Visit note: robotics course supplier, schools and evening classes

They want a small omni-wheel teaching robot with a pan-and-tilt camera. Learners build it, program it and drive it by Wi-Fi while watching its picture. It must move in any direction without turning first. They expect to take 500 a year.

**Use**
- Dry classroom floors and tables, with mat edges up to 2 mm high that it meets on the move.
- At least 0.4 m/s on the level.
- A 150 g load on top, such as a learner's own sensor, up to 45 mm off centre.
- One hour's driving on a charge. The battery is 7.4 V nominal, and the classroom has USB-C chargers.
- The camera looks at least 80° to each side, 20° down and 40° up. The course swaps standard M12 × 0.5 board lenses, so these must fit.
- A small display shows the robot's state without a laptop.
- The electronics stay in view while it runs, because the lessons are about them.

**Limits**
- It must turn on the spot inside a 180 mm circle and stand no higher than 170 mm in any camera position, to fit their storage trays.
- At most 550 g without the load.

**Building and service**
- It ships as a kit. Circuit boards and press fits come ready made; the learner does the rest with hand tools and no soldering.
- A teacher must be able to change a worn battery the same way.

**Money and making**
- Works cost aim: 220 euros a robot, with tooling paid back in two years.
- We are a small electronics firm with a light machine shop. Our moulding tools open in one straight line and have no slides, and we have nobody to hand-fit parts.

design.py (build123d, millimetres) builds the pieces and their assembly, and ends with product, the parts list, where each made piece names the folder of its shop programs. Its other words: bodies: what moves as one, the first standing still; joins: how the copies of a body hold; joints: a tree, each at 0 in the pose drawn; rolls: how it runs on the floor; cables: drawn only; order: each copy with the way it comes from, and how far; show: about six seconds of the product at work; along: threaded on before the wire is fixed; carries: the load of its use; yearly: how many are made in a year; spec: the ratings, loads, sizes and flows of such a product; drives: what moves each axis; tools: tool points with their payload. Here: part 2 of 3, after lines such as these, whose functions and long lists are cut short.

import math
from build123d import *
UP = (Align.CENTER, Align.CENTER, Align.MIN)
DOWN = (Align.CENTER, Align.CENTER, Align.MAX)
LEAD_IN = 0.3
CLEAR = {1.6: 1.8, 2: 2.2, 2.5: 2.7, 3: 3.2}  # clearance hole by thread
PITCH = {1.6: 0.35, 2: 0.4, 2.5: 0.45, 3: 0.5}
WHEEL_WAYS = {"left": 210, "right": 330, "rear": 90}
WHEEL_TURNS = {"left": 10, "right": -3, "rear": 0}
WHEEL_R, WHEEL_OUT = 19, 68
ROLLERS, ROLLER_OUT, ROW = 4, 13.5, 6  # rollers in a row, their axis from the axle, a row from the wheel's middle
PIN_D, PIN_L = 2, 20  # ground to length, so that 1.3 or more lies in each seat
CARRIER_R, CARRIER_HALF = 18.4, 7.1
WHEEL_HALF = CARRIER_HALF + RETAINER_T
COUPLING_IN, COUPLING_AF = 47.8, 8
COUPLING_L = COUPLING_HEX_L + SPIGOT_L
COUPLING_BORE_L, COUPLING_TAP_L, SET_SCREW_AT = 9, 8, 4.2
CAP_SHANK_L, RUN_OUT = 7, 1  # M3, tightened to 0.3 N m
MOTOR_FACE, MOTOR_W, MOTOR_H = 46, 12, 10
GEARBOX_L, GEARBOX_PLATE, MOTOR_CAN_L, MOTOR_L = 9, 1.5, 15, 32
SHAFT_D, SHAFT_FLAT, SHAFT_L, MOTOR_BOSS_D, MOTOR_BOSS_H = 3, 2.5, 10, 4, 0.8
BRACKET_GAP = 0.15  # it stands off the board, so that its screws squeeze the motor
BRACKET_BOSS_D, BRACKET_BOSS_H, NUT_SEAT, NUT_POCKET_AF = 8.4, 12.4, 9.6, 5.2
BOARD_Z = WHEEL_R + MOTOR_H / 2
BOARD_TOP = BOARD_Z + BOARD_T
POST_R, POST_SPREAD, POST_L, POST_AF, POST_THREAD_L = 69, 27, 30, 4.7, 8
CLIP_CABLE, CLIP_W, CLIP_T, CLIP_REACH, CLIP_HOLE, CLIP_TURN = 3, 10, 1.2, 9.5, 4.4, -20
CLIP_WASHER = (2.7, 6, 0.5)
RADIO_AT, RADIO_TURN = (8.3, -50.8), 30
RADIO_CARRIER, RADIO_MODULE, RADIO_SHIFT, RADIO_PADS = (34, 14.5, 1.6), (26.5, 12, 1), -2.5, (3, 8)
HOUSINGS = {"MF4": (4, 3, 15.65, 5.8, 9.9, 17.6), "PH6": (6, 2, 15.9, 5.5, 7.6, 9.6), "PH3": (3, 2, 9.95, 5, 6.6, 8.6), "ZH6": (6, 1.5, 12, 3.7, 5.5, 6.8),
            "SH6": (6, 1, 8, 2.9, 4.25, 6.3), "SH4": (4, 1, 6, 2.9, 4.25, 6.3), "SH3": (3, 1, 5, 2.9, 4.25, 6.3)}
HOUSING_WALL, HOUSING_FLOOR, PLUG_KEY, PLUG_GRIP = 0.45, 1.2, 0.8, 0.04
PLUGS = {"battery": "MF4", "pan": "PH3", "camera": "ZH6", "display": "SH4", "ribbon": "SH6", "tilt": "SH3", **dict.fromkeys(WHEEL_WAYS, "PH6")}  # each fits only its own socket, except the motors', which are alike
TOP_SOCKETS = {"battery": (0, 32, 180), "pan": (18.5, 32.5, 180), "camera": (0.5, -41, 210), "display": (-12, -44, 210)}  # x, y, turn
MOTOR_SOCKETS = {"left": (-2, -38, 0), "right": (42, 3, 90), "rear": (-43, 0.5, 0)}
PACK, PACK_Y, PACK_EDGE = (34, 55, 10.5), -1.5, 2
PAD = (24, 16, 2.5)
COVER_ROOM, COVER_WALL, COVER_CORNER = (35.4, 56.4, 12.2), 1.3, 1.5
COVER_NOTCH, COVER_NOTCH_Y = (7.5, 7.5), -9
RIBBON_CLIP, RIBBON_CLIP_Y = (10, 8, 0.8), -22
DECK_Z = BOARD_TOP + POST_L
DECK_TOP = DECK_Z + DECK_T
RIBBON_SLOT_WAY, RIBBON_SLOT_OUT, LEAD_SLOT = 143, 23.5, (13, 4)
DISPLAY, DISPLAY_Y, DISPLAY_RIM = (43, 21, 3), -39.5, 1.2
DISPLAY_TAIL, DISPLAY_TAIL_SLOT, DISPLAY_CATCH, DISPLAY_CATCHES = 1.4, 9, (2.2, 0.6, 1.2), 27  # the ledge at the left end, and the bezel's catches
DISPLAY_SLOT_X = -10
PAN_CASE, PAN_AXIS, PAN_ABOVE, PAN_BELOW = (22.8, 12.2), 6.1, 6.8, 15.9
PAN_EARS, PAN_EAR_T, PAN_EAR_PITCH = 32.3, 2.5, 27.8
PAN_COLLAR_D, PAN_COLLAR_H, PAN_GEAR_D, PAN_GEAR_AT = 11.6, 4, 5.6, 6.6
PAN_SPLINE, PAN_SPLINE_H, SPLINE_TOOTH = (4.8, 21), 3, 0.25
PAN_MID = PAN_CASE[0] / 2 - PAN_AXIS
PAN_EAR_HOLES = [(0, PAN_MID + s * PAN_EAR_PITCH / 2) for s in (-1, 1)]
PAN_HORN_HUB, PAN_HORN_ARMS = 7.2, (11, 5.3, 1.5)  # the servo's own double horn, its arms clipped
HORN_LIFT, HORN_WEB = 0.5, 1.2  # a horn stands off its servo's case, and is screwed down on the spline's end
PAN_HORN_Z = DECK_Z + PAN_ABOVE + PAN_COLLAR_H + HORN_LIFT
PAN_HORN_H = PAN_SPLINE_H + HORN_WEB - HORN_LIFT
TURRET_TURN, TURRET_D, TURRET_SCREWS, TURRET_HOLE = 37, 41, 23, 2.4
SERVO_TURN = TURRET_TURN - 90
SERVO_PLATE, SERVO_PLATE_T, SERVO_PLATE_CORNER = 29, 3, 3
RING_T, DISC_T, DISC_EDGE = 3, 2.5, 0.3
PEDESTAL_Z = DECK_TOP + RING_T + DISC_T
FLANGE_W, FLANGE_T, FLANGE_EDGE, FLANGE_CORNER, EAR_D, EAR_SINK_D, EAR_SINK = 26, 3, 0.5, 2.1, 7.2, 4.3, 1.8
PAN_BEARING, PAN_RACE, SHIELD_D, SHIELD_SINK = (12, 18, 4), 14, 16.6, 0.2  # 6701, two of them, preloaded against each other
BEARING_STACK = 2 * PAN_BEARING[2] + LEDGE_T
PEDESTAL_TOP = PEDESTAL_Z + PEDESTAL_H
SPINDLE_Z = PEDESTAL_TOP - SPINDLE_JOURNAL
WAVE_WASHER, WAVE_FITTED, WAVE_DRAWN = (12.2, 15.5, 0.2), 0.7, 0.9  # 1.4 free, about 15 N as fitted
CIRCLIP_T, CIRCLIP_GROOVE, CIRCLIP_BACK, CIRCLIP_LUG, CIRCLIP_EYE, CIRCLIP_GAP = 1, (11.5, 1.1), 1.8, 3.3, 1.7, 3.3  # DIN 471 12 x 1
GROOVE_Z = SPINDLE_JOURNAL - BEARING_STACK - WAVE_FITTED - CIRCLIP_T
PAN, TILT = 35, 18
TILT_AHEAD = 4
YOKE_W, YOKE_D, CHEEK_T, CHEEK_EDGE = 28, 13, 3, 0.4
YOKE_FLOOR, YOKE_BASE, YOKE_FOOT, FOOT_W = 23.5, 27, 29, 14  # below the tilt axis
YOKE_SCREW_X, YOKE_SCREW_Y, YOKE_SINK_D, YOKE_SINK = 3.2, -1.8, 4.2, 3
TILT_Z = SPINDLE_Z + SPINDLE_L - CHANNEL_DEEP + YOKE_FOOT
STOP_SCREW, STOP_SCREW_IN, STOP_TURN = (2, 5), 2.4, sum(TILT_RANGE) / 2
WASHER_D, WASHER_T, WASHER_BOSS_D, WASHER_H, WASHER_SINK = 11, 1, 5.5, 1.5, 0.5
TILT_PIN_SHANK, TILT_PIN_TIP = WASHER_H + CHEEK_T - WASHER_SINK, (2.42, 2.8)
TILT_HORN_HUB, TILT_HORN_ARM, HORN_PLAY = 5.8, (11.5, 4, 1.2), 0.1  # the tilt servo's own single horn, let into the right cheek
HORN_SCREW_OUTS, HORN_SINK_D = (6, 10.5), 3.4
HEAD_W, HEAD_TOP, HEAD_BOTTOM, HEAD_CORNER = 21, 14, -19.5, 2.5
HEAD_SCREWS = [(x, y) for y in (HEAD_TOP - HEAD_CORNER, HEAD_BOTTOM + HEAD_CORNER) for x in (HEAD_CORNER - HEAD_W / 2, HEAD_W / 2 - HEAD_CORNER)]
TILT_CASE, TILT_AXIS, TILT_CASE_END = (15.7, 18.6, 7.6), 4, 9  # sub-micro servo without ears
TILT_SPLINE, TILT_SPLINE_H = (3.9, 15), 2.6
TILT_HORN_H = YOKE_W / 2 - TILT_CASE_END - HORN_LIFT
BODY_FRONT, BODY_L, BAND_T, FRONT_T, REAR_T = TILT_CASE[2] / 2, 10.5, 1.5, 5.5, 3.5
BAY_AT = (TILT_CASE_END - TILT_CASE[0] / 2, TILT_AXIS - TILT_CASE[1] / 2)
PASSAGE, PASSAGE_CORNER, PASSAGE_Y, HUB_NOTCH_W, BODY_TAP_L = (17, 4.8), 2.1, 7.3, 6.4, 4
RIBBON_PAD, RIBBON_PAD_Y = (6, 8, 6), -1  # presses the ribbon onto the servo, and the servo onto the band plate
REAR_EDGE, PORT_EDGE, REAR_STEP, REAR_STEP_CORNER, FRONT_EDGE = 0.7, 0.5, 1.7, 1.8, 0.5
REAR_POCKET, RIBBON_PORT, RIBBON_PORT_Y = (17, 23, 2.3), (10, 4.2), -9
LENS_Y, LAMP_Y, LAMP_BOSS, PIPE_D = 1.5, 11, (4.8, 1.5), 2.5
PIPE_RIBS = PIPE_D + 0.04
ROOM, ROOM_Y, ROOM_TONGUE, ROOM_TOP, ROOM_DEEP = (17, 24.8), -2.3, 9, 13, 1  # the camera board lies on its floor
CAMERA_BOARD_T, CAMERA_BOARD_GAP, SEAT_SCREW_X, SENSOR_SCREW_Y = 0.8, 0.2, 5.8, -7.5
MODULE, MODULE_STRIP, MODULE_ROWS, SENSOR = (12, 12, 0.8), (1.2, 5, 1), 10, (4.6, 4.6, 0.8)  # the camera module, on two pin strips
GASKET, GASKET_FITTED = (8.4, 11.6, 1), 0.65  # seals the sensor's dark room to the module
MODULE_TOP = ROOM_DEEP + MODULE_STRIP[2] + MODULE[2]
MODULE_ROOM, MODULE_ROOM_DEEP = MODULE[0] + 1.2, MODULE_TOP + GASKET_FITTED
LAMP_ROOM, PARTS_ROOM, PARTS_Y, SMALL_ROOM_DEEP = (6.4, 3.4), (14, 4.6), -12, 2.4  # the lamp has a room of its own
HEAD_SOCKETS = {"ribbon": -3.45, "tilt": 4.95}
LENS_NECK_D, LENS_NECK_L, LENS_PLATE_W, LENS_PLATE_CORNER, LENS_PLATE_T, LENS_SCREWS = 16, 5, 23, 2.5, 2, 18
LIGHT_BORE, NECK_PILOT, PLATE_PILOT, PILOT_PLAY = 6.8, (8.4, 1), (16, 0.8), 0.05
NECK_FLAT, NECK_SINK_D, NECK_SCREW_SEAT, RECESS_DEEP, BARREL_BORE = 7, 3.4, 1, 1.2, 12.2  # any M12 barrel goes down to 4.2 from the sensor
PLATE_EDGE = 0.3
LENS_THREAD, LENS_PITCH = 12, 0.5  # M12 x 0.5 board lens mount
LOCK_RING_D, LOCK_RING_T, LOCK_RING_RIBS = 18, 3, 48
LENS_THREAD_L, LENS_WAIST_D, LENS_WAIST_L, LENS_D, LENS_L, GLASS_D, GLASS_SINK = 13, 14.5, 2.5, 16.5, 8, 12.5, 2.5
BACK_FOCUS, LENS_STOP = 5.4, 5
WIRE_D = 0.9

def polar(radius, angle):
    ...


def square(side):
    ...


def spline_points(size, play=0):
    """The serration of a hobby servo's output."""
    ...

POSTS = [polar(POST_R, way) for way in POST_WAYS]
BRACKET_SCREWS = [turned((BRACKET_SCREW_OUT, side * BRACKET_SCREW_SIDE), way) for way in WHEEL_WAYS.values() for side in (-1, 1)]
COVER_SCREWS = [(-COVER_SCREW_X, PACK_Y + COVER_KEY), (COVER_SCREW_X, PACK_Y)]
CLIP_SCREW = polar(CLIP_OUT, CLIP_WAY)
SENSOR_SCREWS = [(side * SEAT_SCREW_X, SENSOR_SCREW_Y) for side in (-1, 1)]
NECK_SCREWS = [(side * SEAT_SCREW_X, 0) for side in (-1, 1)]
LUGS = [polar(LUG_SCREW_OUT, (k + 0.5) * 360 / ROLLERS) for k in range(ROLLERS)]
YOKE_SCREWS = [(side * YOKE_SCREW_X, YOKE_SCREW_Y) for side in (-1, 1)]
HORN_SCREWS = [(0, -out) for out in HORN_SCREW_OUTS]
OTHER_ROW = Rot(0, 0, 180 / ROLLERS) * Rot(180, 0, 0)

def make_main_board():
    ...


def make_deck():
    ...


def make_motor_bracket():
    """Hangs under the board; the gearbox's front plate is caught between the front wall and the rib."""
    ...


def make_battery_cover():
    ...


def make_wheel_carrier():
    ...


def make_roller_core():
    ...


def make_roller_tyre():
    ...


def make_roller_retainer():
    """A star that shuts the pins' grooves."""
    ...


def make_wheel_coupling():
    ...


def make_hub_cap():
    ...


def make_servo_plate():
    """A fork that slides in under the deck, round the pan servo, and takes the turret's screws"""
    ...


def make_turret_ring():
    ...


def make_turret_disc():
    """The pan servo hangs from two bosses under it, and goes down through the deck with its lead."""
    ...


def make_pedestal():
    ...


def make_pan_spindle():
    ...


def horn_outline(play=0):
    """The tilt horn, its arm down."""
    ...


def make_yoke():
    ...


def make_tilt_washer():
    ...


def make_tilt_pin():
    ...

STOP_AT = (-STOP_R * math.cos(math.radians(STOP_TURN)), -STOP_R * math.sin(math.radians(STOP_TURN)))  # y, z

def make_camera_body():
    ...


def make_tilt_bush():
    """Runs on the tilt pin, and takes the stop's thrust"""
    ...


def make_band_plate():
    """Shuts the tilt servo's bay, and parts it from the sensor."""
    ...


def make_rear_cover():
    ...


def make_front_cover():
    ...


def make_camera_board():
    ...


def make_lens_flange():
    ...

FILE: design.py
def make_lens_plate():
    with BuildPart() as plate:
        with BuildSketch():
            RectangleRounded(LENS_PLATE_W, LENS_PLATE_W, LENS_PLATE_CORNER)
        extrude(amount=LENS_PLATE_T)
        chamfer(plate.faces().sort_by(Axis.Z)[-1].edges(), PLATE_EDGE)
        Cylinder((PLATE_PILOT[0] - PILOT_PLAY) / 2, PLATE_PILOT[1], align=DOWN)
        chamfer(plate.edges().group_by(Axis.Z)[0], LEAD_IN)
        Hole(LENS_THREAD / 2)
        with Locations(*square(LENS_SCREWS)):
            Hole(CLEAR[1.6] / 2)
    return plate.part


# ---------------------------------------------------------------- bought parts

SCREW_HEADS = {("ISO4762", 1.6): (3, 1.6, 1.5), ("ISO4762", 2): (3.8, 2, 1.5), ("ISO7380", 2.5): (4.7, 1.4, 1.5), ("ISO7380", 3): (5.7, 1.65, 2),
               ("ISO7045", 1.6): (3.2, 1.3, 1.7), ("ISO7045", 2): (4, 1.6, 2), ("TAPPING", 1.7): (3.2, 1.4, 1.7), ("TAPPING", 2.2): (4.2, 1.8, 2.2)}  # head, its height, key


def make_screw(standard, d, length):
    head, high, key = SCREW_HEADS[standard, d]
    with BuildPart() as screw:
        Cylinder(head / 2, high, align=UP)
        fillet(screw.faces().sort_by(Axis.Z)[-1].edges(), high * {"ISO4762": 0.12, "ISO7380": 0.85}.get(standard, 0.5))
        Cylinder(d / 2, length, align=DOWN)
        chamfer(screw.faces().sort_by(Axis.Z)[0].edges(), d * (0.35 if standard == "TAPPING" else 0.12))
        with BuildSketch(Plane.XY.offset(high)):
            if standard in ("ISO4762", "ISO7380"):
                RegularPolygon(key / 2, 6, major_radius=False)
            else:
                Rectangle(key, key / 4)
                Rectangle(key / 4, key)
        extrude(amount=-0.6 * high, mode=Mode.SUBTRACT)
    return screw.part


def make_set_screw(d, length):
    with BuildPart() as screw:
        Cylinder(d / 2, length, align=DOWN)
        chamfer(screw.faces().sort_by(Axis.Z)[0].edges(), LEAD_IN)
        with BuildSketch():
            RegularPolygon({2: 0.9, 2.5: 1.3}[d] / 2, 6, major_radius=False)
        extrude(amount=-1.2, mode=Mode.SUBTRACT)
    return screw.part


def make_lock_nut():
    with BuildPart() as nut:
        with BuildSketch():
            RegularPolygon(5 / 2, 6, major_radius=False)
        extrude(amount=2)
        with Locations((0, 0, 2)):
            Cone(4.7 / 2, 4 / 2, 0.75, align=UP)  # holds the nylon ring
        Hole(2.5 / 2)
    return nut.part


def make_washer(bore, outside, thickness):
    with BuildPart() as washer:
        Cylinder(outside / 2, thickness, align=UP)
        Hole(bore / 2)
    return washer.part


def make_circlip():
    inner, lug = CIRCLIP_GROOVE[0] / 2, CIRCLIP_LUG / 2
    eyes = [polar(inner + lug, -90 + side * math.degrees(math.asin((CIRCLIP_GAP / 2 + lug) / (inner + lug)))) for side in (-1, 1)]
    with BuildPart() as clip:
        with BuildSketch():
            with Locations((0, CIRCLIP_BACK / 4)):
                Circle(inner + 0.75 * CIRCLIP_BACK)  # off centre: it thins toward its lugs
            with Locations(*eyes):
                Circle(lug - 0.05)
                Circle(CIRCLIP_EYE / 2, mode=Mode.SUBTRACT)
            Circle(inner, mode=Mode.SUBTRACT)
            Rectangle(CIRCLIP_GAP, 4 * inner, align=(Align.CENTER, Align.MAX), mode=Mode.SUBTRACT)
        extrude(amount=CIRCLIP_T)
    return clip.part


def make_wave_washer():
    """Three waves; z = 0 is its middle."""
    bore, outside, thickness = WAVE_WASHER
    with BuildLine() as rims:
        for d in (bore, outside):
            Spline(*[(*polar(d / 2, way), (WAVE_DRAWN - thickness) / 2 * math.cos(math.radians(3 * way)) - thickness / 2) for way in range(0, 360, 15)], periodic=True)
    with BuildPart() as washer:
        add(Solid.extrude(Face.make_surface_from_curves(*rims.edges()), (0, 0, thickness)))
    return washer.part


def make_dowel(d, length):
    with BuildPart() as dowel:
        Cylinder(d / 2, length, align=UP)
        chamfer(dowel.edges().filter_by(GeomType.CIRCLE), d / 10)
    return dowel.part


def make_standoff():
    with BuildPart() as standoff:
        with BuildSketch():
            RegularPolygon(POST_AF / 2, 6, major_radius=False)
        extrude(amount=POST_L)
        with Locations((0, 0, 0), (0, 0, POST_L - POST_THREAD_L)):
            Cylinder(3 / 2, POST_THREAD_L, align=UP, mode=Mode.SUBTRACT)
    return standoff.part


def make_bearing_ring(outer):
    bore, outside, width = PAN_BEARING
    with BuildPart() as ring:
        Cylinder((outside if outer else PAN_RACE) / 2, width, align=UP)
        chamfer(ring.edges().filter_by(GeomType.CIRCLE), 0.1)
        Hole((PAN_RACE + 0.1 if outer else bore) / 2)
        if outer:
            with Locations((0, 0, 0), (0, 0, width)):
                Cylinder(SHIELD_D / 2, 2 * SHIELD_SINK, mode=Mode.SUBTRACT)
    return ring.part


def make_gearmotor():
    end = -GEARBOX_L - MOTOR_CAN_L
    with BuildPart() as motor:
        Box(MOTOR_W, MOTOR_H, GEARBOX_PLATE, align=DOWN)
        with Locations((0, 0, -GEARBOX_L)):
            Box(MOTOR_W, MOTOR_H, 1, align=UP)
            with Locations((4.9, -3.9), (-4.9, 3.9)):
                Cylinder(1, GEARBOX_L, align=UP)  # posts between the plates
            with Locations((-1.8, -1.8)):
                Cylinder(2.9, 4, align=UP)  # a middle gear
        Cylinder(MOTOR_BOSS_D / 2, MOTOR_BOSS_H, align=UP)
        Hole(SHAFT_D / 2 + 0.02, 2)
        with BuildSketch(Plane.XY.offset(-GEARBOX_L)):
            Circle(MOTOR_W / 2)
            Rectangle(MOTOR_W, MOTOR_H, mode=Mode.INTERSECT)
        extrude(amount=-MOTOR_CAN_L)
        with Locations((0, 0, end)):
            Cylinder(2.5, 2, align=DOWN)  # rear bearing
        with Locations((0, 0, end - 2)):
            Box(MOTOR_W, MOTOR_H - 1, 1, align=DOWN)  # encoder board
            Cylinder(0.5, 4, align=DOWN)
        with Locations((0, 0, -MOTOR_L)):
            Cylinder(3.8, 3, align=UP)  # magnet disc
    return motor.part


def make_gearmotor_shaft():
    with BuildPart() as shaft:
        with Locations((0, 0, -4.5)):
            Cylinder(SHAFT_D / 2 - 0.01, SHAFT_L + 4.5, align=UP)
            Cylinder(3.6, 2.8, align=UP)  # the last gear
        chamfer(shaft.faces().sort_by(Axis.Z)[-1].edges(), 0.2)
        with Locations((0, SHAFT_FLAT - SHAFT_D / 2, MOTOR_BOSS_H + 0.2)):
            Box(SHAFT_D, SHAFT_D, SHAFT_L, align=(Align.CENTER, Align.MIN, Align.MIN), mode=Mode.SUBTRACT)
    return shaft.part


def make_pan_servo():
    with BuildPart() as case:
        with BuildSketch(Plane.XY.offset(-PAN_BELOW)):
            with Locations((0, PAN_MID)):
                RectangleRounded(PAN_CASE[1], PAN_CASE[0], 0.6)
        extrude(amount=PAN_BELOW + PAN_ABOVE)
        with BuildSketch():
            with Locations((0, PAN_MID)):
                RectangleRounded(PAN_CASE[1], PAN_EARS, 1)
        extrude(amount=PAN_EAR_T)
        with Locations(*PAN_EAR_HOLES):
            Hole(CLEAR[2] / 2)
        with Locations((0, 0, PAN_ABOVE)):
            Cylinder(PAN_COLLAR_D / 2, PAN_COLLAR_H, align=UP)
            with Locations((0, PAN_GEAR_AT)):
                Cylinder(PAN_GEAR_D / 2, PAN_COLLAR_H, align=UP)
        with Locations((0, 0, PAN_ABOVE + PAN_COLLAR_H)):
            Hole(PAN_SPLINE[0] / 2 + 0.03, 4)
    return case.part


def make_servo_output(spline, high, screw):
    """z = 0 is the top of the servo's case."""
    with BuildPart() as output:
        Cylinder(spline[0] / 2, 4, align=DOWN)
        with BuildSketch():
            Polygon(*spline_points(spline, 0.04), align=None)
        extrude(amount=high)
        with Locations((0, 0, high)):
            Hole(screw / 2, high + 1.5)
    return output.part


def make_pan_horn():
    across, width, thickness = PAN_HORN_ARMS
    with BuildPart() as horn:
        with BuildSketch(Plane.XY.offset(PAN_HORN_H)):
            Circle(across / 2)
            Rectangle(width, across, mode=Mode.INTERSECT)
        extrude(amount=-thickness)
        Cylinder(PAN_HORN_HUB / 2, PAN_HORN_H, align=UP)
        Hole(CLEAR[2] / 2)
        with BuildSketch():
            Polygon(*spline_points(PAN_SPLINE), align=None)
        extrude(amount=PAN_SPLINE_H - HORN_LIFT, mode=Mode.SUBTRACT)
    return horn.part


def make_tilt_horn():
    outline, socket = horn_outline(), TILT_SPLINE_H - HORN_LIFT
    with BuildPart() as horn:
        extrude(Pos(0, 0, TILT_HORN_H) * outline, amount=TILT_HORN_ARM[2], dir=(0, 0, -1))
        Cylinder(TILT_HORN_HUB / 2, TILT_HORN_H, align=UP)
        chamfer(horn.faces().sort_by(Axis.Z)[0].edges(), LEAD_IN)
        with Locations((0, 0, TILT_HORN_H)):
            CounterBoreHole(CLEAR[1.6] / 2, HORN_SINK_D / 2, TILT_HORN_H - socket - HORN_WEB)
            with Locations(*HORN_SCREWS):
                Hole(CLEAR[1.6] / 2)
        with BuildSketch():
            Polygon(*spline_points(TILT_SPLINE), align=None)
        extrude(amount=socket, mode=Mode.SUBTRACT)
    return horn.part


def make_camera_module():
    with BuildPart() as module:
        with GridLocations(MODULE_ROWS, 1, 2, 1):
            Box(*MODULE_STRIP, align=UP)
        with Locations((0, 0, MODULE_STRIP[2])):
            Box(*MODULE, align=UP)
            Box(*SENSOR, align=DOWN)  # its USB bridge
        with Locations((0, 0, MODULE_STRIP[2] + MODULE[2])):
            Box(*SENSOR, align=UP)
    return module.part


def make_tilt_servo():
    with BuildPart() as case:
        with Locations(BAY_AT):
            Box(*TILT_CASE)
        fillet(case.edges().filter_by(Axis.X), 0.5)
        with Locations(Plane.YZ.offset(TILT_CASE_END)):
            Hole(TILT_SPLINE[0] / 2 + 0.03, 4)
    return case.part


def make_lens_barrel():
    front = LENS_THREAD_L + LENS_WAIST_L + LENS_L
    with BuildPart() as lens:
        with Locations((0, 0, front)):
            Cylinder(LENS_D / 2, LENS_L, align=DOWN)
        chamfer(lens.edges().filter_by(GeomType.CIRCLE), 0.5)
        with Locations((0, 0, LENS_THREAD_L)):
            Cylinder(LENS_WAIST_D / 2, LENS_WAIST_L, align=UP)
        Cylinder(LENS_THREAD / 2, LENS_THREAD_L, align=UP)
        with Locations((0, 0, front - 2)):
            Torus(LENS_D / 2, 0.25, mode=Mode.SUBTRACT)  # seam of the front ring
        with Locations((0, 0, front)):
            CounterBoreHole(GLASS_D / 2 - 0.3, GLASS_D / 2 + 0.6, 0.6, GLASS_SINK)
        with Locations((0, 0, front - GLASS_SINK)):
            Cylinder(GLASS_D / 2, 1, align=DOWN, mode=Mode.SUBTRACT)
        Hole(LENS_STOP / 2)
    return lens.part


def make_lens_glass():
    seat = LENS_THREAD_L + LENS_WAIST_L + LENS_L - GLASS_SINK
    with BuildPart() as glass:
        with BuildSketch(Plane.XZ):
            with BuildLine():
                Polyline((0, seat + 1.8), (0, 0), (LENS_STOP / 2, 0), (LENS_STOP / 2, seat - 1), (GLASS_D / 2, seat - 1), (GLASS_D / 2, seat), (4, seat), (4, seat + 0.5))
                TangentArc((0, seat + 1.8), (4, seat + 0.5), tangent=(1, 0))
            make_face()
        revolve(axis=Axis.Z)
    return glass.part


def make_lock_ring():
    with BuildPart() as ring:
        Cylinder(LOCK_RING_D / 2, LOCK_RING_T, align=UP)
        chamfer(ring.edges().filter_by(GeomType.CIRCLE), LEAD_IN)
        with PolarLocations(LOCK_RING_D / 2, LOCK_RING_RIBS):
            Box(0.55, 0.55, LOCK_RING_T, rotation=(0, 0, 45), align=UP, mode=Mode.SUBTRACT)
        Hole(LENS_THREAD / 2)
    return ring.part


def make_light_pipe():
    with BuildPart() as pipe:
        Cylinder(PIPE_RIBS / 2, FRONT_T + LAMP_BOSS[1] - SMALL_ROOM_DEEP, align=UP)
        fillet(pipe.faces().sort_by(Axis.Z)[-1].edges(), 0.8)
    return pipe.part


PANE = (DISPLAY[0] - 2 * DISPLAY_RIM - DISPLAY_TAIL, DISPLAY[1] - 2 * DISPLAY_RIM)


def make_display_frame():
    with BuildPart() as frame:
        Box(*DISPLAY, align=UP)
        chamfer(frame.faces().sort_by(Axis.Z)[-1].edges(), 0.2)
        with Locations((DISPLAY_TAIL / 2, 0, DISPLAY[2])):
            Box(*PANE, 2, align=DOWN, mode=Mode.SUBTRACT)
        with Locations((-DISPLAY[0] / 2, 0, DISPLAY[2])):
            Box(2 * DISPLAY_TAIL, DISPLAY[1], 0.6, align=DOWN, mode=Mode.SUBTRACT)
            Box(2 * DISPLAY_TAIL, DISPLAY_TAIL_SLOT, 1.4, align=DOWN, mode=Mode.SUBTRACT)  # the glass's flexible lead folds down here
        with Locations((0, 0, 1)):
            with GridLocations(DISPLAY[0], DISPLAY[1], 2, 1):
                Box(0.6, DISPLAY[1], 0.4, mode=Mode.SUBTRACT)  # seam between bezel and tray
            with GridLocations(DISPLAY[0], DISPLAY[1], 1, 2):
                Box(DISPLAY[0], 0.6, 0.4, mode=Mode.SUBTRACT)
            with GridLocations(DISPLAY_CATCHES, DISPLAY[1], 2, 2):
                Box(*DISPLAY_CATCH, align=UP, mode=Mode.SUBTRACT)
    return frame.part


def make_display_glass():
    with BuildPart() as glass:
        with Locations((DISPLAY_TAIL / 2, 0, DISPLAY[2] - 2)):
            Box(*PANE, 1.8, align=UP)
    return glass.part


def make_radio_carrier():
    with BuildPart() as carrier:
        Box(*RADIO_CARRIER, align=UP)
        with GridLocations(RADIO_PADS[0], RADIO_CARRIER[1], RADIO_PADS[1], 2):
            Hole(0.4)  # castellated pads
    return carrier.part


def make_radio_module():
    with BuildPart() as module:
        with Locations((RADIO_SHIFT, 0, RADIO_CARRIER[2])):
            Box(*RADIO_MODULE, align=UP)
            with Locations((2, 0)):
                with GridLocations(1.5, RADIO_MODULE[1], 13, 2):
                    Hole(0.35)
    return module.part


def make_radio_chip(side):
    with BuildPart() as chip:
        Box(side, side, 0.9, align=UP)
    return chip.part


def make_battery():
    with BuildPart() as pack:
        Box(*PACK, align=UP)
        fillet(pack.edges(), PACK_EDGE)
    return pack.part


def make_pad(size):
    """Foam, at its free thickness."""
    with BuildPart() as pad:
        Box(*size, align=DOWN)
    return pad.part


def make_cable_clip():
    r = CLIP_CABLE / 2 + CLIP_T
    with BuildPart() as clip:
        with BuildSketch(Plane.XZ):
            with Locations((CLIP_REACH, r)):
                Circle(r)
            with Locations((-CLIP_W / 2, 0)):
                Rectangle(CLIP_REACH + CLIP_W / 2, 2 * CLIP_T, align=(Align.MIN, Align.MIN))
            with Locations((CLIP_REACH, r)):
                Circle(CLIP_CABLE / 2, mode=Mode.SUBTRACT)
        extrude(amount=CLIP_W / 2, both=True)
        Hole(CLIP_HOLE / 2)
    return clip.part


def make_ribbon_clip():
    """Its tongue springs onto the ribbon."""
    width, length, wall = RIBBON_CLIP
    with BuildPart() as clip:
        Box(width, length, 2 * wall + WIRE_D, align=UP)
        with Locations((wall, 0, wall)):
            Box(width, length, WIRE_D, align=UP, mode=Mode.SUBTRACT)
    return clip.part


def make_plug(name):
    ways, pitch, length, width, high, mated = HOUSINGS[PLUGS[name]]
    with BuildPart() as plug:
        with Locations((0, 0, HOUSING_FLOOR)):
            Box(length - 2 * HOUSING_WALL + PLUG_GRIP, width - 2 * HOUSING_WALL, mated - HOUSING_FLOOR, align=UP)
            with Locations((0, -width / 2)):
                Box(PLUG_KEY, width / 2, mated - HOUSING_FLOOR, align=(Align.CENTER, Align.MIN, Align.MIN))  # key
        with Locations((0, 0, mated)):
            with GridLocations(pitch, 1, ways, 1):
                Box(0.7 * pitch, 0.7 * pitch, 1, align=DOWN, mode=Mode.SUBTRACT)
    return plug.part


def make_socket(name):
    ways, pitch, length, width, high, mated = HOUSINGS[PLUGS[name]]
    with BuildPart() as socket:
        Box(length, width, high, align=UP)
        with Locations((0, 0, HOUSING_FLOOR)):
            Box(length - 2 * HOUSING_WALL, width - 2 * HOUSING_WALL, high, align=UP, mode=Mode.SUBTRACT)
            with Locations((0, -width / 2)):
                Box(PLUG_KEY, width, high, align=UP, mode=Mode.SUBTRACT)
    return socket.part


# ---------------------------------------------------------------- places

FLIP = Rot(180, 0, 0)
AXLES = {name: Rot(0, 0, way) * Pos(0, 0, WHEEL_R) * Rot(0, 90, 0) * Rot(0, 0, 90) for name, way in WHEEL_WAYS.items()}  # z out along the axle, y up
SHAFTS = [axle * Rot(0, 0, WHEEL_TURNS[name]) for name, axle in AXLES.items()]
WHEELS = [shaft * Pos(0, 0, WHEEL_OUT) for shaft in SHAFTS]
FACES = [wheel * face for wheel in WHEELS for face in (Location(), OTHER_ROW)]
ROLLER_PLACES = [face * Rot(0, 0, k * 360 / ROLLERS) * Pos(ROLLER_OUT, 0, ROW) * Rot(90, 0, 0) for face in FACES for k in range(ROLLERS)]
TURRET, SERVO = Rot(0, 0, TURRET_TURN), Rot(0, 0, SERVO_TURN)
SPINDLE, PAN_HORN = (Rot(0, 0, PAN) * Pos(0, 0, z) for z in (SPINDLE_Z, PAN_HORN_Z))
BEARINGS = [Pos(0, 0, PEDESTAL_TOP - below) for below in (PAN_BEARING[2], BEARING_STACK)]
YOKE = Rot(0, 0, PAN) * Pos(0, -TILT_AHEAD, TILT_Z)
LEFT_CHEEK = YOKE * Pos(WASHER_SINK - YOKE_W / 2, 0, 0) * Rot(0, -90, 0)
HORN = YOKE * Pos(TILT_CASE_END + HORN_LIFT, 0, 0) * Plane.YZ.location
HEAD = YOKE * Rot(90 - TILT, 0, 0)
HEAD_LEFT = HEAD * Pos(-HEAD_W / 2, 0, 0) * Rot(0, 90, 0)  # z into the body
REAR = HEAD * Pos(0, 0, BODY_FRONT - BODY_L)
FRONT = HEAD * Pos(0, 0, BODY_FRONT + BAND_T)
CAMERA_BOARD = FRONT * Pos(0, 0, ROOM_DEEP - CAMERA_BOARD_T)
LENS_FLANGE = FRONT * Pos(0, LENS_Y, FRONT_T)
LENS_PLATE = LENS_FLANGE * Pos(0, 0, LENS_NECK_L + LENS_PLATE_T)
LENS = FRONT * Pos(0, LENS_Y, MODULE_TOP + SENSOR[2] + BACK_FOCUS)
RADIO = Pos(*RADIO_AT, BOARD_TOP) * Rot(0, 0, RADIO_TURN)
CLIP = Pos(*CLIP_SCREW, BOARD_Z) * Rot(0, 0, CLIP_TURN) * FLIP
RIBBON_GRIP = Pos(0, RIBBON_CLIP_Y, BOARD_TOP + COVER_ROOM[2] + COVER_WALL)
SOCKETS = {name: Pos(x, y, BOARD_TOP) * Rot(0, 0, turn) for name, (x, y, turn) in TOP_SOCKETS.items()}
LYING = Pos(0, -HOUSINGS["PH6"][4] / 2, -HOUSINGS["PH6"][3] / 2) * Rot(-90, 0, 180)
SOCKETS |= {name: Pos(x, y, BOARD_Z) * Rot(0, 0, turn) * LYING for name, (x, y, turn) in MOTOR_SOCKETS.items()}
SOCKETS |= {name: CAMERA_BOARD * Pos(x, PASSAGE_Y) * FLIP for name, x in HEAD_SOCKETS.items()}

if __name__ == "__main__":
    gearmotor, shaft, bracket, nut = make_gearmotor(), make_gearmotor_shaft(), make_motor_bracket(), make_lock_nut()
    coupling, set_screw, carrier, retainer, cap = make_wheel_coupling(), make_set_screw(2.5, 3), make_wheel_carrier(), make_roller_retainer(), make_hub_cap()
    core, tyre, pin, standoff = make_roller_core(), make_roller_tyre(), make_dowel(PIN_D, PIN_L), make_standoff()
    lug_screw, cover_screw = make_screw("TAPPING", 1.7, 6), make_screw("TAPPING", 2.2, 9.5)
    m3x8, m25x16 = make_screw("ISO7380", 3, 8), make_screw("ISO7380", 2.5, 16)
    m2x12, m2x6, m2x5 = make_screw("ISO4762", 2, 12), make_screw("ISO4762", 2, 6), make_screw("ISO7045", 2, 5)
    m16x10, m16x5, m16x4 = (make_screw("ISO4762", 1.6, length) for length in (10, 5, 4))
    low_m16x4, low_m16x3 = (make_screw("ISO7045", 1.6, length) for length in (4, 3))
    motor_socket, motor_plug, pad, small_chip = make_socket("left"), make_plug("left"), make_pad(PAD), make_radio_chip(3)
    outer_ring, inner_ring = make_bearing_ring(outer=True), make_bearing_ring(outer=False)
    chips = RADIO * Pos(0, 0, RADIO_CARRIER[2] + RADIO_MODULE[2])
    assembly = Compound(children=[
        Pos(0, 0, BOARD_Z) * make_main_board(),  # Main board-1
        RADIO * make_radio_carrier(),  # Radio carrier-1
        RADIO * make_radio_module(),  # Radio module-1
        chips * Pos(-1.5, 1) * make_radio_chip(7),  # Radio processor-1
        *[chips * Pos(6.5, y) * small_chip for y in (-2.2, 2.4)],  # Radio memory
        *[SOCKETS[name] * motor_socket for name in WHEEL_WAYS],  # Lead socket
        *[SOCKETS[name] * motor_plug for name in WHEEL_WAYS],  # Lead plug
        SOCKETS["battery"] * make_socket("battery"),  # Battery socket-1
        SOCKETS["battery"] * make_plug("battery"),  # Battery plug-1
        SOCKETS["pan"] * make_socket("pan"),  # Pan socket-1
        SOCKETS["pan"] * make_plug("pan"),  # Pan plug-1
        SOCKETS["camera"] * make_socket("camera"),  # Camera socket-1
        SOCKETS["camera"] * make_plug("camera"),  # Camera plug-1
        SOCKETS["display"] * make_socket("display"),  # Display socket-1
        SOCKETS["display"] * make_plug("display"),  # Display plug-1
        *[axle * Pos(0, 0, MOTOR_FACE) * gearmotor for axle in AXLES.values()],  # Gearmotor
        *[place * Pos(0, 0, MOTOR_FACE) * shaft for place in SHAFTS],  # Gearmotor shaft
        *[Rot(0, 0, way) * Pos(MOTOR_FACE, 0, BOARD_Z - BRACKET_GAP) * bracket for way in WHEEL_WAYS.values()],  # Motor bracket
        *[Pos(x, y, BOARD_TOP) * m25x16 for x, y in BRACKET_SCREWS],  # Bracket screw
        *[Pos(x, y, BOARD_Z - BRACKET_GAP - NUT_SEAT) * Rot(0, 0, 30) * FLIP * nut for x, y in BRACKET_SCREWS],  # Nut
        CLIP * make_cable_clip(),  # Cable clip-1
        Pos(*CLIP_SCREW, BOARD_TOP) * make_screw("ISO7380", 2.5, 10),  # Clip screw-1
        CLIP * Pos(0, 0, 2 * CLIP_T) * make_washer(*CLIP_WASHER),  # Clip washer-1
        CLIP * Pos(0, 0, 2 * CLIP_T + CLIP_WASHER[2]) * nut,  # Nut-7
        *[place * Pos(0, 0, COUPLING_IN) * coupling for place in SHAFTS],  # Wheel coupling
        *[place * Pos(0, SHAFT_FLAT - SHAFT_D / 2 + 3, COUPLING_IN + SET_SCREW_AT) * Rot(-90, 0, 0) * set_screw for place in SHAFTS],  # Set screw
        *[wheel * carrier for wheel in WHEELS],  # Wheel carrier
        *[place * core for place in ROLLER_PLACES],  # Roller core
        *[place * tyre for place in ROLLER_PLACES],  # Roller tyre
        *[place * Pos(0, 0, -PIN_L / 2) * pin for place in ROLLER_PLACES],  # Roller pin
        *[face * Pos(0, 0, CARRIER_HALF) * retainer for face in FACES],  # Roller retainer

        *[face * Pos(x, y, WHEEL_HALF) * lug_screw for face in FACES for x, y in LUGS],  # Lug screw
        *[wheel * Pos(0, 0, WHEEL_HALF) * cap for wheel in WHEELS],  # Hub cap
        Pos(0, PACK_Y, BOARD_TOP) * make_battery(),  # Battery-1
        *[Pos(0, PACK_Y + side * PACK[1] / 4, BOARD_TOP + COVER_ROOM[2]) * pad for side in (-1, 1)],  # Battery pad
        Pos(0, 0, BOARD_TOP) * make_battery_cover(),  # Battery cover-1
        RIBBON_GRIP * make_ribbon_clip(),  # Ribbon clip-1
        *[Pos(x, y, BOARD_Z) * FLIP * cover_screw for x, y in COVER_SCREWS],  # Cover screw
        *[Pos(x, y, BOARD_TOP) * standoff for x, y in POSTS],  # Standoff
        *[Pos(x, y, BOARD_Z) * FLIP * m3x8 for x, y in POSTS],  # Standoff screw
        Pos(0, 0, DECK_Z) * make_deck(),  # Deck-1
        *[Pos(x, y, DECK_TOP) * m3x8 for x, y in POSTS],  # Deck screw
        Pos(0, DISPLAY_Y, DECK_TOP) * make_display_frame(),  # Display frame-1
        Pos(0, DISPLAY_Y, DECK_TOP) * make_display_glass(),  # Display glass-1
        SERVO * Pos(0, 0, DECK_Z - SERVO_PLATE_T) * make_servo_plate(),  # Servo plate-1
        SERVO * Pos(0, 0, DECK_Z) * make_pan_servo(),  # Pan servo-1
        PAN_HORN * Pos(0, 0, -HORN_LIFT) * make_servo_output(PAN_SPLINE, PAN_SPLINE_H, 2),  # Pan servo output-1
        PAN_HORN * make_pan_horn(),  # Pan horn-1
        PAN_HORN * Pos(0, 0, PAN_HORN_H) * m2x5,  # Pan horn screw-1
        *[SERVO * Pos(x, y, DECK_Z) * FLIP * m2x5 for x, y in PAN_EAR_HOLES],  # Ear screw
        SERVO * Pos(0, 0, DECK_TOP) * make_turret_ring(),  # Turret ring-1
        SERVO * Pos(0, 0, DECK_TOP + RING_T) * make_turret_disc(),  # Turret disc-1
        TURRET * Pos(0, 0, PEDESTAL_Z) * make_pedestal(),  # Pedestal-1
        *[TURRET * Pos(x, y, PEDESTAL_Z + FLANGE_T - EAR_SINK) * m2x12 for x, y in square(TURRET_SCREWS)],  # Turret screw
        *[place * outer_ring for place in BEARINGS],  # Pan bearing outer ring
        *[place * inner_ring for place in BEARINGS],  # Pan bearing inner ring
        SPINDLE * make_pan_spindle(),  # Pan spindle-1
        SPINDLE * Pos(0, 0, GROOVE_Z + CIRCLIP_T + WAVE_FITTED / 2) * make_wave_washer(),  # Wave washer-1
        SPINDLE * Pos(0, 0, GROOVE_Z) * make_circlip(),  # Circlip-1
        YOKE * make_yoke(),  # Yoke-1
        *[YOKE * Pos(x, y + TILT_AHEAD, -YOKE_FLOOR - YOKE_SINK) * m2x6 for x, y in YOKE_SCREWS],  # Yoke screw
        HORN * make_tilt_horn(),  # Tilt horn-1
        HORN * Pos(0, 0, -HORN_LIFT) * make_servo_output(TILT_SPLINE, TILT_SPLINE_H, 1.6),  # Tilt servo output-1
        HORN * Pos(0, 0, TILT_SPLINE_H - HORN_LIFT + HORN_WEB) * low_m16x4,  # Horn screw-1
        *[HORN * Pos(x, y, TILT_HORN_H) * low_m16x3 for x, y in HORN_SCREWS],  # Arm screw
        LEFT_CHEEK * make_tilt_washer(),  # Tilt washer-1
        LEFT_CHEEK * Pos(0, 0, WASHER_H) * make_tilt_pin(),  # Tilt pin-1
        HEAD_LEFT * make_tilt_bush(),  # Tilt bush-1
        HEAD * Pos(STOP_SCREW_IN - STOP_SCREW[1] - HEAD_W / 2, *STOP_AT) * Rot(0, -90, 0) * make_set_screw(*STOP_SCREW),  # Stop screw-1
        HEAD * make_camera_body(),  # Camera body-1
        HEAD * make_tilt_servo(),  # Tilt servo-1
        HEAD * Pos(0, 0, BODY_FRONT) * make_band_plate(),  # Band plate-1
        REAR * make_rear_cover(),  # Rear cover-1
        REAR * Pos(0, RIBBON_PAD_Y, -REAR_POCKET[2]) * FLIP * make_pad(RIBBON_PAD),  # Ribbon pad-1
        *[REAR * Pos(x, y, REAR_STEP - REAR_T) * FLIP * m16x5 for x, y in HEAD_SCREWS],  # Rear screw
        FRONT * make_front_cover(),  # Front cover-1
        *[FRONT * Pos(x, y, FRONT_T) * m16x10 for x, y in HEAD_SCREWS],  # Front screw
        FRONT * Pos(0, LAMP_Y, SMALL_ROOM_DEEP) * make_light_pipe(),  # Light pipe-1
        CAMERA_BOARD * make_camera_board(),  # Camera board-1
        FRONT * Pos(0, LENS_Y, ROOM_DEEP) * make_camera_module(),  # Camera module-1
        FRONT * Pos(0, LENS_Y, MODULE_ROOM_DEEP) * FLIP * make_washer(*GASKET),  # Light seal-1
        *[CAMERA_BOARD * Pos(x, y) * FLIP * low_m16x4 for x, y in SENSOR_SCREWS],  # Sensor screw
        SOCKETS["ribbon"] * make_socket("ribbon"),  # Ribbon socket-1
        SOCKETS["ribbon"] * make_plug("ribbon"),  # Ribbon plug-1
        SOCKETS["tilt"] * make_socket("tilt"),  # Tilt socket-1
        SOCKETS["tilt"] * make_plug("tilt"),  # Tilt plug-1
        LENS_FLANGE * make_lens_flange(),  # Lens flange-1
        *[LENS_FLANGE * Pos(x, y, NECK_SCREW_SEAT) * low_m16x3 for x, y in NECK_SCREWS],  # Flange screw
        LENS_PLATE * make_lens_plate(),  # Lens plate-1
        *[LENS_PLATE * Pos(x, y, LENS_PLATE_T) * m16x4 for x, y in square(LENS_SCREWS)],  # Lens plate screw
        LENS_PLATE * Pos(0, 0, LENS_PLATE_T) * make_lock_ring(),  # Lock ring-1
        LENS * make_lens_barrel(),  # Lens barrel-1
        LENS * make_lens_glass(),  # Lens glass-1
    ])


# ---------------------------------------------------------------- product

def at(place, x=0, y=0, z=0):
    return [round(v, 3) for v in (place * Pos(x, y, z)).position]


def toward(place, x=0, y=0, z=1):
    return [round(v, 5) for v in ((place * Pos(x, y, z)).position - place.position).normalized()]


def some(name, count, first=1):
    return [f"{name}-{k}" for k in range(first, first + count)]


def one(*names):
    return [f"{name}-1" for name in names]


def made(folder, material, finish, **more):
    return {"folder": folder, "material": material, "finish": finish, **more}


def unit(name, material, finish, grams, **more):
    return {"bought": name, "material": material, "finish": finish, "grams": grams, **more}


def thread(male, d, start, end, pitch=None):
    return {"male": male, "d": d, "pitch": pitch or PITCH[d], "from": [0, 0, start], "to": [0, 0, end]}


def put(copies, way, travel=25):
    return {"put": [copies] if isinstance(copies, str) else copies, "from": way, "travel": travel}


WORLD = Location()
ABOVE, BELOW = [0, 0, 1], [0, 0, -1]
AHEAD, BEHIND, LEFT, RIGHT = toward(HEAD), toward(HEAD, z=-1), toward(HEAD, -1, 0, 0), toward(HEAD, 1, 0, 0)
ALUMINIUM, STRONG_ALUMINIUM = "aluminium 6061-T6", "aluminium 7075-T6"
TEAL, BLACK = "#35b0b0 anodised aluminium", "#17191c anodised aluminium"
MOTOR = "micro metal gear motor N20, 6 V high-power winding, 100:1, 250 rpm, stall 0.12 N m at 1 A, encoder"
PAN_SERVO = "micro servo 13 g with 21-tooth spline, metal gears, 5 V, 0.18 N m"
TILT_SERVO = "hobby servo sub-micro 4.4 g without ears, metal gears, 5 V, 0.09 N m"
RADIO_UNIT = "Wi-Fi module with USB camera host on its carrier, 3.3 V 0.35 A"
SCREEN = "OLED display module 128 x 64, I2C, 3.3 V 0.1 W, with lead"
OPTIC = "board lens M12 x 0.5, 3.6 mm, back focus 5.4"
BEARING = "ball bearing 6701-ZZ, 12 x 18 x 4"
CONNECTORS = {"Lead": "JST PH 6-way 2 A", "Battery": "Micro-Fit 3.0 4-way 5 A", "Pan": "JST PH 3-way 2 A", "Camera": "JST ZH 6-way 1 A", "Display": "JST SH 4-way 1 A",
              "Ribbon": "JST SH 6-way 1 A", "Tilt": "JST SH 3-way 1 A"}
TOP_LEADS, HEAD_LEADS = ([name.title() for name in sockets] for sockets in (TOP_SOCKETS, HEAD_SOCKETS))
ROW_COUNT = 2 * ROLLERS
ROLLER_NAMES = [f"{name} roller {k + 1}" for name in WHEEL_WAYS for k in range(ROW_COUNT)]


def wheel_steps(w):
    """Rollers go onto their pins and drop into the carrier, row by row. A tyre is moulded on its core, not pushed on"""
    steps = [{"put": [f"Wheel carrier-{w + 1}"]}]
    for f in (2 * w, 2 * w + 1):
        way = toward(FACES[f])
        for k in range(f * ROLLERS, (f + 1) * ROLLERS):
            name = ROLLER_NAMES[k]
            along = toward(ROLLER_PLACES[k])
            steps += [{"group": name, "steps": [{"put": [f"Roller core-{k + 1}"]}, put(f"Roller tyre-{k + 1}", along), put(f"Roller pin-{k + 1}", along)]}, put("@" + name, way, 15)]
        steps += [put(f"Roller retainer-{f + 1}", way, 10), put(some("Lug screw", ROLLERS, f * ROLLERS + 1), way, 10)]
    return steps


def drive_steps(w, name):
    out, n = toward(SHAFTS[w]), w + 1
    return [{"group": f"{name} motor", "steps": [{"put": [f"Motor bracket-{n}"]}, put(some("Nut", 2, 2 * w + 1), BELOW, 8), put([f"Gearmotor-{n}", f"Gearmotor shaft-{n}"], ABOVE, 15),
                                                  put(f"Wheel coupling-{n}", out, 12), put(f"Set screw-{n}", toward(SHAFTS[w], 0, 1, 0), 8)]},
            put(f"@{name} motor", BELOW), put(some("Bracket screw", 2, 2 * w + 1), ABOVE),
            {"group": f"{name} omni wheel", "steps": wheel_steps(w)}, put(f"@{name} omni wheel", out, 35), put(f"Hub cap-{n}", out, 12)]


CAMERA_STEPS = [
    {"put": one("Camera body")},
    put(one("Tilt bush"), LEFT, 8),
    put(one("Tilt servo", "Tilt servo output"), AHEAD, 15), put(one("Band plate"), AHEAD, 10),
    {"group": "camera front", "steps": [
        {"put": one("Front cover")}, put(one("Light pipe"), AHEAD, 8), put(one("Light seal"), BEHIND, 8),
        {"group": "camera board", "steps": [{"put": one("Camera board")}, put(one("Ribbon socket", "Tilt socket"), BEHIND, 8), put(one("Camera module"), AHEAD, 8)]},
        put("@camera board", BEHIND, 12), put(some("Sensor screw", 2), BEHIND, 12),
        put(one("Ribbon plug", "Tilt plug"), BEHIND, 10)]},  # in the open, their leads drawn forward through the body
    put("@camera front", AHEAD, 15), put(some("Front screw", 4), AHEAD),
    {"group": "camera back", "steps": [{"put": one("Rear cover")}, put(one("Ribbon pad"), AHEAD, 10)]},
    put("@camera back", BEHIND, 15), put(some("Rear screw", 4), BEHIND, 10),
    put(one("Lens flange"), AHEAD, 10), put(some("Flange screw", 2), AHEAD, 12),
    put(one("Lens plate"), AHEAD, 10), put(some("Lens plate screw", 4), AHEAD, 12),
    {"group": "lens", "steps": [{"put": one("Lens barrel", "Lens glass")}, put(one("Lock ring"), BEHIND, 15)]},
    put("@lens", AHEAD, 15)]


def wires(count, finish, way, d=WIRE_D):
    """A flat lead: its wires side by side. Each station is body, place, point, heading, and the direction across."""
    return [{"d": d, "finish": finish, "through": [[body, at(place, *(Vector(point) + Vector(across).normalized() * d * (k - (count - 1) / 2))), toward(place, *heading)]
                                                   for body, place, point, heading, across in way]} for k in range(count)]


def lead(d, finish, way):
    """A round cable: its cores lie in one sleeve."""
    return wires(1, finish, [(*station, (1, 0, 0)) for station in way], d)


def plugged(body, name, heading=-1):
    return body, SOCKETS[name], (0, 0, HOUSINGS[PLUGS[name]][5]), (0, 0, heading)


def encoder(name):
    return "chassis", AXLES[name], (MOTOR_W / 2, -3, MOTOR_FACE - GEARBOX_L - MOTOR_CAN_L - 2.5), (1, 0, 0)


def clipped(side):
    return "chassis", CLIP, (CLIP_REACH, side * CLIP_W / 2, CLIP_CABLE / 2 + CLIP_T), (0, 1, 0)


# The ribbon is gripped in the head and on the battery cover; between them it slides in the deck's slot, with slack for the whole pan and tilt
SLOT = Rot(0, 0, RIBBON_SLOT_WAY) * Pos(RIBBON_SLOT_OUT, 0, 0)
ON_SERVO = -BODY_FRONT - WIRE_D / 2 - 0.05
RIBBON = [(*plugged("head", "ribbon", 1), (1, 0, 0)),
          ("head", HEAD, (-1.6, 3.2, ON_SERVO), (0.2, -1, 0), (1, 0.2, 0)),
          ("head", HEAD, (0, -4.5, ON_SERVO), (0, -1, 0), (1, 0, 0)),
          ("head", REAR, (0, RIBBON_PORT_Y, -REAR_T), (0, -0.2, -1), (1, 0, 0)),
          ("yoke", WORLD, (-10, 13, 85), (-0.6, 0.7, -0.4), (0.75, 0.6, 0)),
          ("chassis", WORLD, (-22, 24, 81), (-0.8, 0.5, -0.3), (0.5, 0.85, 0)),
          ("chassis", WORLD, (-29, 24, 73), (0.1, -0.3, -0.9), (0.6, 0.8, -0.1)),
          ("chassis", SLOT, (0.5, 0, DECK_TOP + 1), (-0.4, 0, -1), (0, -1, 0)),
          ("chassis", SLOT, (0, 0, DECK_Z - 2), (0, 0, -1), (0, -1, 0)),
          ("chassis", WORLD, (-18, -2, 47.5), (0.3, -0.95, 0), (0.95, 0.3, 0)),
          ("chassis", WORLD, (-8, -9, 52), (0.8, -0.6, 0), (0.6, 0.8, 0)),
          *[("chassis", RIBBON_GRIP, (0, side * RIBBON_CLIP[1] / 2, RIBBON_CLIP[2] + WIRE_D / 2), (0, -1, 0), (1, 0, 0)) for side in (1, -1)],
          (*plugged("chassis", "camera"), (-1, 0, 0))]
# The tilt lead is long enough to be plugged in before the front cover goes on; its slack lies folded in the rear cover
TILT_LEAD = [("head", HEAD, (3.8, -3, -BODY_FRONT), (0, -0.7, -0.7), (1, 0, 0)),
             ("head", REAR, (3.7, -10.6, -1.1), (0, -1, -0.15), (0.2, 0, 1)),
             ("head", REAR, (5.8, -13, -1.15), (1, 0, 0), (0, 0, 1)),
             ("head", REAR, (7.9, -10.6, -1.15), (0, 1, 0), (0, 0, 1)),
             ("head", REAR, (6, 3, -1.3), (-0.15, 1, 0), (-1, 0, 0.2)),
             ("head", REAR, (5.2, 6.7, 1), (-0.1, 0.5, 0.85), (-1, 0, 0)),
             (*plugged("head", "tilt"), (-1, 0, 0))]
PAN_LEAD = [("chassis", SERVO, (0, -PAN_AXIS, DECK_Z - PAN_BELOW + 4), (0, -1, 0), (1, 0, 0)),
            ("chassis", WORLD, (-15, 3, 43.5), (0.1, 1, 0), (-1, 0.1, 0)),
            ("chassis", WORLD, (4, 25, 44), (0.85, 0.5, 0), (-0.5, 0.85, 0)),
            (*plugged("chassis", "pan"), (1, 0, 0))]
BATTERY_LEAD = [("chassis", WORLD, (-PACK[0] / 2, COVER_NOTCH_Y, BOARD_TOP + 4), (-1, 0, 0), (0, 1, 0)),
                ("chassis", WORLD, (-25.5, -4, 36), (-0.4, 0.75, 0.5), (0.9, 0.45, 0)),
                ("chassis", WORLD, (-27.5, 9, 41), (0.2, 1, 0.35), (1, -0.2, 0)),
                ("chassis", WORLD, (-14, 19.5, 48), (0.9, 0.35, 0.3), (0.35, -0.9, 0)),
                ("chassis", WORLD, (-2, 25, 51.5), (0.45, 0.9, 0), (0.9, -0.45, 0)),
                (*plugged("chassis", "battery"), (-1, 0, 0))]
# The leads from the deck are plugged in from above before it is set down, and have the slack for that
DISPLAY_LEAD = [("chassis", WORLD, (DISPLAY_SLOT_X, DISPLAY_Y, DECK_TOP), (0, 0, -1)), ("chassis", WORLD, (DISPLAY_SLOT_X, DISPLAY_Y, DECK_Z - 1), (0, 0, -1)),
                ("chassis", WORLD, (-8.5, -31, 48), (0.1, 1, -0.2)), ("chassis", WORLD, (-15.5, -23, 46), (-1, 0, -0.1)), ("chassis", WORLD, (-22.5, -31, 45), (0.1, -1, -0.1)),
                ("chassis", WORLD, (-16, -40, 43), (0.65, -0.65, -0.4)), plugged("chassis", "display")]

# Supply rails
#   battery  7.4 V pack with protection, 5 A: black lead with wires for its middle tap and thermistor, Micro-Fit plug, 5 A resettable fuse,
#            then the power switch's transistor, which cuts every drive
#   VM       7.4 V, 5 A, of which all five drives at stall and the logic take 4.5 A from a flat pack: three DRV8213 bridges and the converters
#   5 V      AP63205, 2 A: both servos (0.8 and 0.6 A at stall) and their pulse buffer
#   3.3 V    AP63203, 2 A: controllers, radio, inertial sensor, memory, encoders, display and camera module
#   charge   5 V, 0.9 A from the USB-C socket under the board; the BQ25887 charges at 0.55 A to 4.2 V a cell and balances them, within the thermistor's limits and only while the robot is off
# Loads
#   left, right and rear motor: bridges U10, U11 and U12, each by a six-wire lead with its encoder, to a PH socket under the board. A bridge chops at 1 A whatever
#     the program asks, and gives nothing once the controller stops; a 0.35 A resettable fuse saves a jammed motor. The wheel controller reads the currents, and
#     changes speed with the rated 0.03 N m at most, at which the robot and its payload stay on all wheels
#   pan servo: pulse chip U2 and buffer U5, three wires, PH socket; display: I2C, four wires through the deck, SH socket
#   tilt servo and camera module: the six-wire ribbon (5 V, ground, 3.3 V, USB pair, pulse) from the ZH socket to the camera board, then three wires to the servo
CABLES = [
    *wires(6, "#8d9194 plastic", RIBBON),
    *wires(3, "#b5541c plastic", TILT_LEAD, 0.6),
    *wires(3, "black plastic", PAN_LEAD, 1.1),
    *wires(4, "black rubber", BATTERY_LEAD, 1.4),
    *lead(2.2, "black plastic", DISPLAY_LEAD),
    *[cable for name in ("left", "right") for cable in lead(2.4, "black plastic", [encoder(name), plugged("chassis", name)])],
    *lead(2.4, "black plastic", [encoder("rear"), ("chassis", WORLD, (-20, 27, 16), (-0.5, 0.85, 0)), ("chassis", WORLD, (-30, 36.5, 19), (-1, 0.1, 0.25)), clipped(-1), clipped(1),
                                 plugged("chassis", "rear")]),
]

product = {
    "name": "Botwing One omni-wheel camera robot",
    "yearly": 500,
    "pieces": {
        "Main board": made("main_board", "FR4", "#1c2a3a plastic"),
        "Camera board": made("camera_board", "FR4", "black plastic"),
        "Deck": made("deck", "acrylic", "clear"),
        "Turret ring": made("turret_ring", "acrylic", "clear"),
        "Motor bracket": made("motor_bracket", "PA6-GF30", "black plastic"),
        "Battery cover": made("battery_cover", "ABS V0", "black plastic"),
        "Wheel carrier": made("wheel_carrier", "PA6", "#b4bab9 plastic"),
        "Roller core": made("roller_core", "acetal (POM)", "#2f9c9c plastic"),
        "Roller tyre": made("roller_tyre", "TPU", "#bcc2c1 plastic"),
        "Roller retainer": made("roller_retainer", "aluminium 5052-H32", TEAL),
        "Wheel coupling": made("wheel_coupling", ALUMINIUM, "aluminium", threads=[thread(False, 3, COUPLING_L, COUPLING_L - COUPLING_TAP_L)]),
        "Hub cap": made("hub_cap", STRONG_ALUMINIUM, TEAL, threads=[thread(True, 3, -RUN_OUT, -CAP_SHANK_L)]),
        "Servo plate": made("servo_plate", "aluminium 5052-H32", BLACK),
        "Turret disc": made("turret_disc", ALUMINIUM, BLACK),
        "Pedestal": made("pedestal", ALUMINIUM, BLACK),
        "Pan spindle": made("pan_spindle", ALUMINIUM, BLACK),
        "Yoke": made("yoke", ALUMINIUM, BLACK, threads=[{"male": False, "d": 3, "pitch": PITCH[3], "from": [WASHER_SINK - YOKE_W / 2, 0, 0], "to": [CHEEK_T - YOKE_W / 2, 0, 0]}]),
        "Tilt washer": made("tilt_washer", ALUMINIUM, TEAL),
        "Tilt pin": made("tilt_pin", "stainless steel 303", "stainless steel", threads=[thread(True, 3, -RUN_OUT, -TILT_PIN_SHANK)]),
        "Tilt bush": made("tilt_bush", "phosphor bronze", "bronze"),
        "Camera body": made("camera_body", ALUMINIUM, BLACK),
        "Band plate": made("band_plate", "aluminium 5052-H32", TEAL),
        "Rear cover": made("rear_cover", ALUMINIUM, TEAL),
        "Front cover": made("front_cover", ALUMINIUM, BLACK),
        "Lens flange": made("lens_flange", ALUMINIUM, BLACK),
        "Lens plate": made("lens_plate", ALUMINIUM, BLACK, threads=[thread(False, LENS_THREAD, LENS_PLATE_T, -PLATE_PILOT[1], LENS_PITCH)]),
        "Gearmotor": unit(MOTOR, "steel", "zinc steel", 10.5),
        "Gearmotor shaft": unit(MOTOR, "steel", "steel", 1.5),
        "Pan servo": unit(PAN_SERVO, "pa6, glass-filled", "black plastic", 12.7),
        "Pan servo output": unit(PAN_SERVO, "brass", "brass", 0.7, threads=[thread(False, 2, PAN_SPLINE_H, -1.5)]),
        "Tilt servo": unit(TILT_SERVO, "pa6, glass-filled", "black plastic", 4),
        "Tilt servo output": unit(TILT_SERVO, "brass", "brass", 0.4, threads=[thread(False, 1.6, TILT_SPLINE_H, -1.5)]),
        "Pan horn": unit("double-arm horn, 21 teeth, as it comes with the pan drive, its arms clipped to 11 across", "acetal (POM)", "black plastic", 0.2),
        "Tilt horn": unit("single-arm horn, 15 teeth, as it comes with the tilt drive, two holes opened to 1.8", "acetal (POM)", "black plastic", 0.2),
        "Pan bearing outer ring": unit(BEARING, "steel", "steel", 1.9),
        "Pan bearing inner ring": unit(BEARING, "steel", "steel", 1.2),
        "Wave washer": unit("wave spring washer 12.2 x 15.5 x 0.2, three waves, 1.4 free", "spring steel", "blackened steel", 0.11, flexible=True),
        "Circlip": unit("shaft circlip DIN 471 12 x 1, groove 11.5 x 1.1", "spring steel", "blackened steel", 0.5, flexible=True),
        "Camera module": unit("USB video class camera module 12 x 12 on pin strips, 640 x 480, without lens holder, 3.3 V 0.12 A", "FR4", "black plastic", 0.4),
        "Light seal": unit("self-adhesive black foam ring 8.4 x 11.6 x 1", "foam", "black foam", 0.01),
        "Battery": unit("lithium polymer pack 2S 7.4 V 1000 mAh 5 A, 55 x 34 x 10.5, with protection, middle tap and thermistor", "cells in foil and shrink sleeve", "black plastic", 40),
        "Battery pad": unit("self-adhesive soft foam pad 24 x 16 x 2.5", "foam", "black foam", 0.1),
        "Ribbon pad": unit("self-adhesive firm urethane foam pad 6 x 8 x 6", "foam", "black foam", 0.1),
        "Radio carrier": unit(RADIO_UNIT, "FR4", "#17456e plastic", 1.6),
        "Radio module": unit(RADIO_UNIT, "FR4", "#1d6b4c plastic", 0.8),
        "Radio processor": unit(RADIO_UNIT, "epoxy", "black plastic", 0.15),
        "Radio memory": unit(RADIO_UNIT, "epoxy", "black plastic", 0.03),
        "Display frame": unit(SCREEN, "stainless steel", "stainless steel", 3),
        "Display glass": unit(SCREEN, "glass", "#0b1620 paint", 3.5),
        "Lens barrel": unit(OPTIC, "aluminium", BLACK, 4, threads=[thread(True, LENS_THREAD, LENS_THREAD_L, 0, LENS_PITCH)]),
        "Lens glass": unit(OPTIC, "glass", "#101820 paint", 2),
        "Lock ring": unit("lens lock ring M12 x 0.5, ribbed", "aluminium", BLACK, 1, threads=[thread(False, LENS_THREAD, 0, LOCK_RING_T, LENS_PITCH)]),
        "Light pipe": unit("press-fit light pipe with crush ribs, for a 2.5 hole", "PC", "clear", 0.02),
        "Cable clip": unit("nylon loop clip for a 3 mm cable, 10 wide, hole 4.4", "pa6", "black plastic", 0.5),
        "Ribbon clip": unit("self-adhesive clip for flat cable, 10 x 8", "pa6", "black plastic", 0.2),
        "Standoff": unit("hexagon standoff M3 x 30, female-female, 4.7 across flats, brass", "brass", "brass", 4.1,
                         threads=[thread(False, 3, 0, POST_THREAD_L), thread(False, 3, POST_L, POST_L - POST_THREAD_L)]),
        **{f"{name} socket": unit(f"surface-mount board socket {kind}", "pa6", "black plastic", 0.3) for name, kind in CONNECTORS.items()},
        **{f"{name} plug": unit(f"keyed crimp plug {kind}", "pa6", "black plastic", 0.2) for name, kind in CONNECTORS.items()},
        "Deck screw": {"bought": "ISO7380 M3x8", "material": STRONG_ALUMINIUM, "finish": TEAL},
        "Standoff screw": {"bought": "ISO7380 M3x8"},
        "Bracket screw": {"bought": "ISO7380 M2.5x16", "material": STRONG_ALUMINIUM, "finish": TEAL},
        "Clip screw": {"bought": "ISO7380 M2.5x10", "material": STRONG_ALUMINIUM, "finish": TEAL},
        "Nut": {"bought": "ISO10511 M2.5"},
        "Clip washer": {"bought": "ISO7089 M2.5"},
        "Set screw": {"bought": "ISO4026 M2.5x3"},
        "Roller pin": unit("precision dowel pin 2 h7 x 20, length +0 -0.1, edges 0.2", "stainless steel", "stainless steel", 0.49),
        "Stop screw": {"bought": "ISO4026 M2x5", "finish": "blackened steel"},
        "Lug screw": {"bought": "TAPPING 1.7x6", "finish": "stainless steel"},
        "Cover screw": {"bought": "TAPPING 2.2x9.5"},
        **{name: {"bought": f"ISO7045 {size}"} for name, size in {
            "Ear screw": "M2x5", "Pan horn screw": "M2x5", "Horn screw": "M1.6x4", "Arm screw": "M1.6x3", "Sensor screw": "M1.6x4", "Flange screw": "M1.6x3"}.items()},
        **{name: {"bought": f"ISO4762 {size}", "finish": "stainless steel"} for name, size in {
            "Turret screw": "M2x12", "Yoke screw": "M2x6", "Lens plate screw": "M1.6x4", "Rear screw": "M1.6x5", "Front screw": "M1.6x10"}.items()},
    },
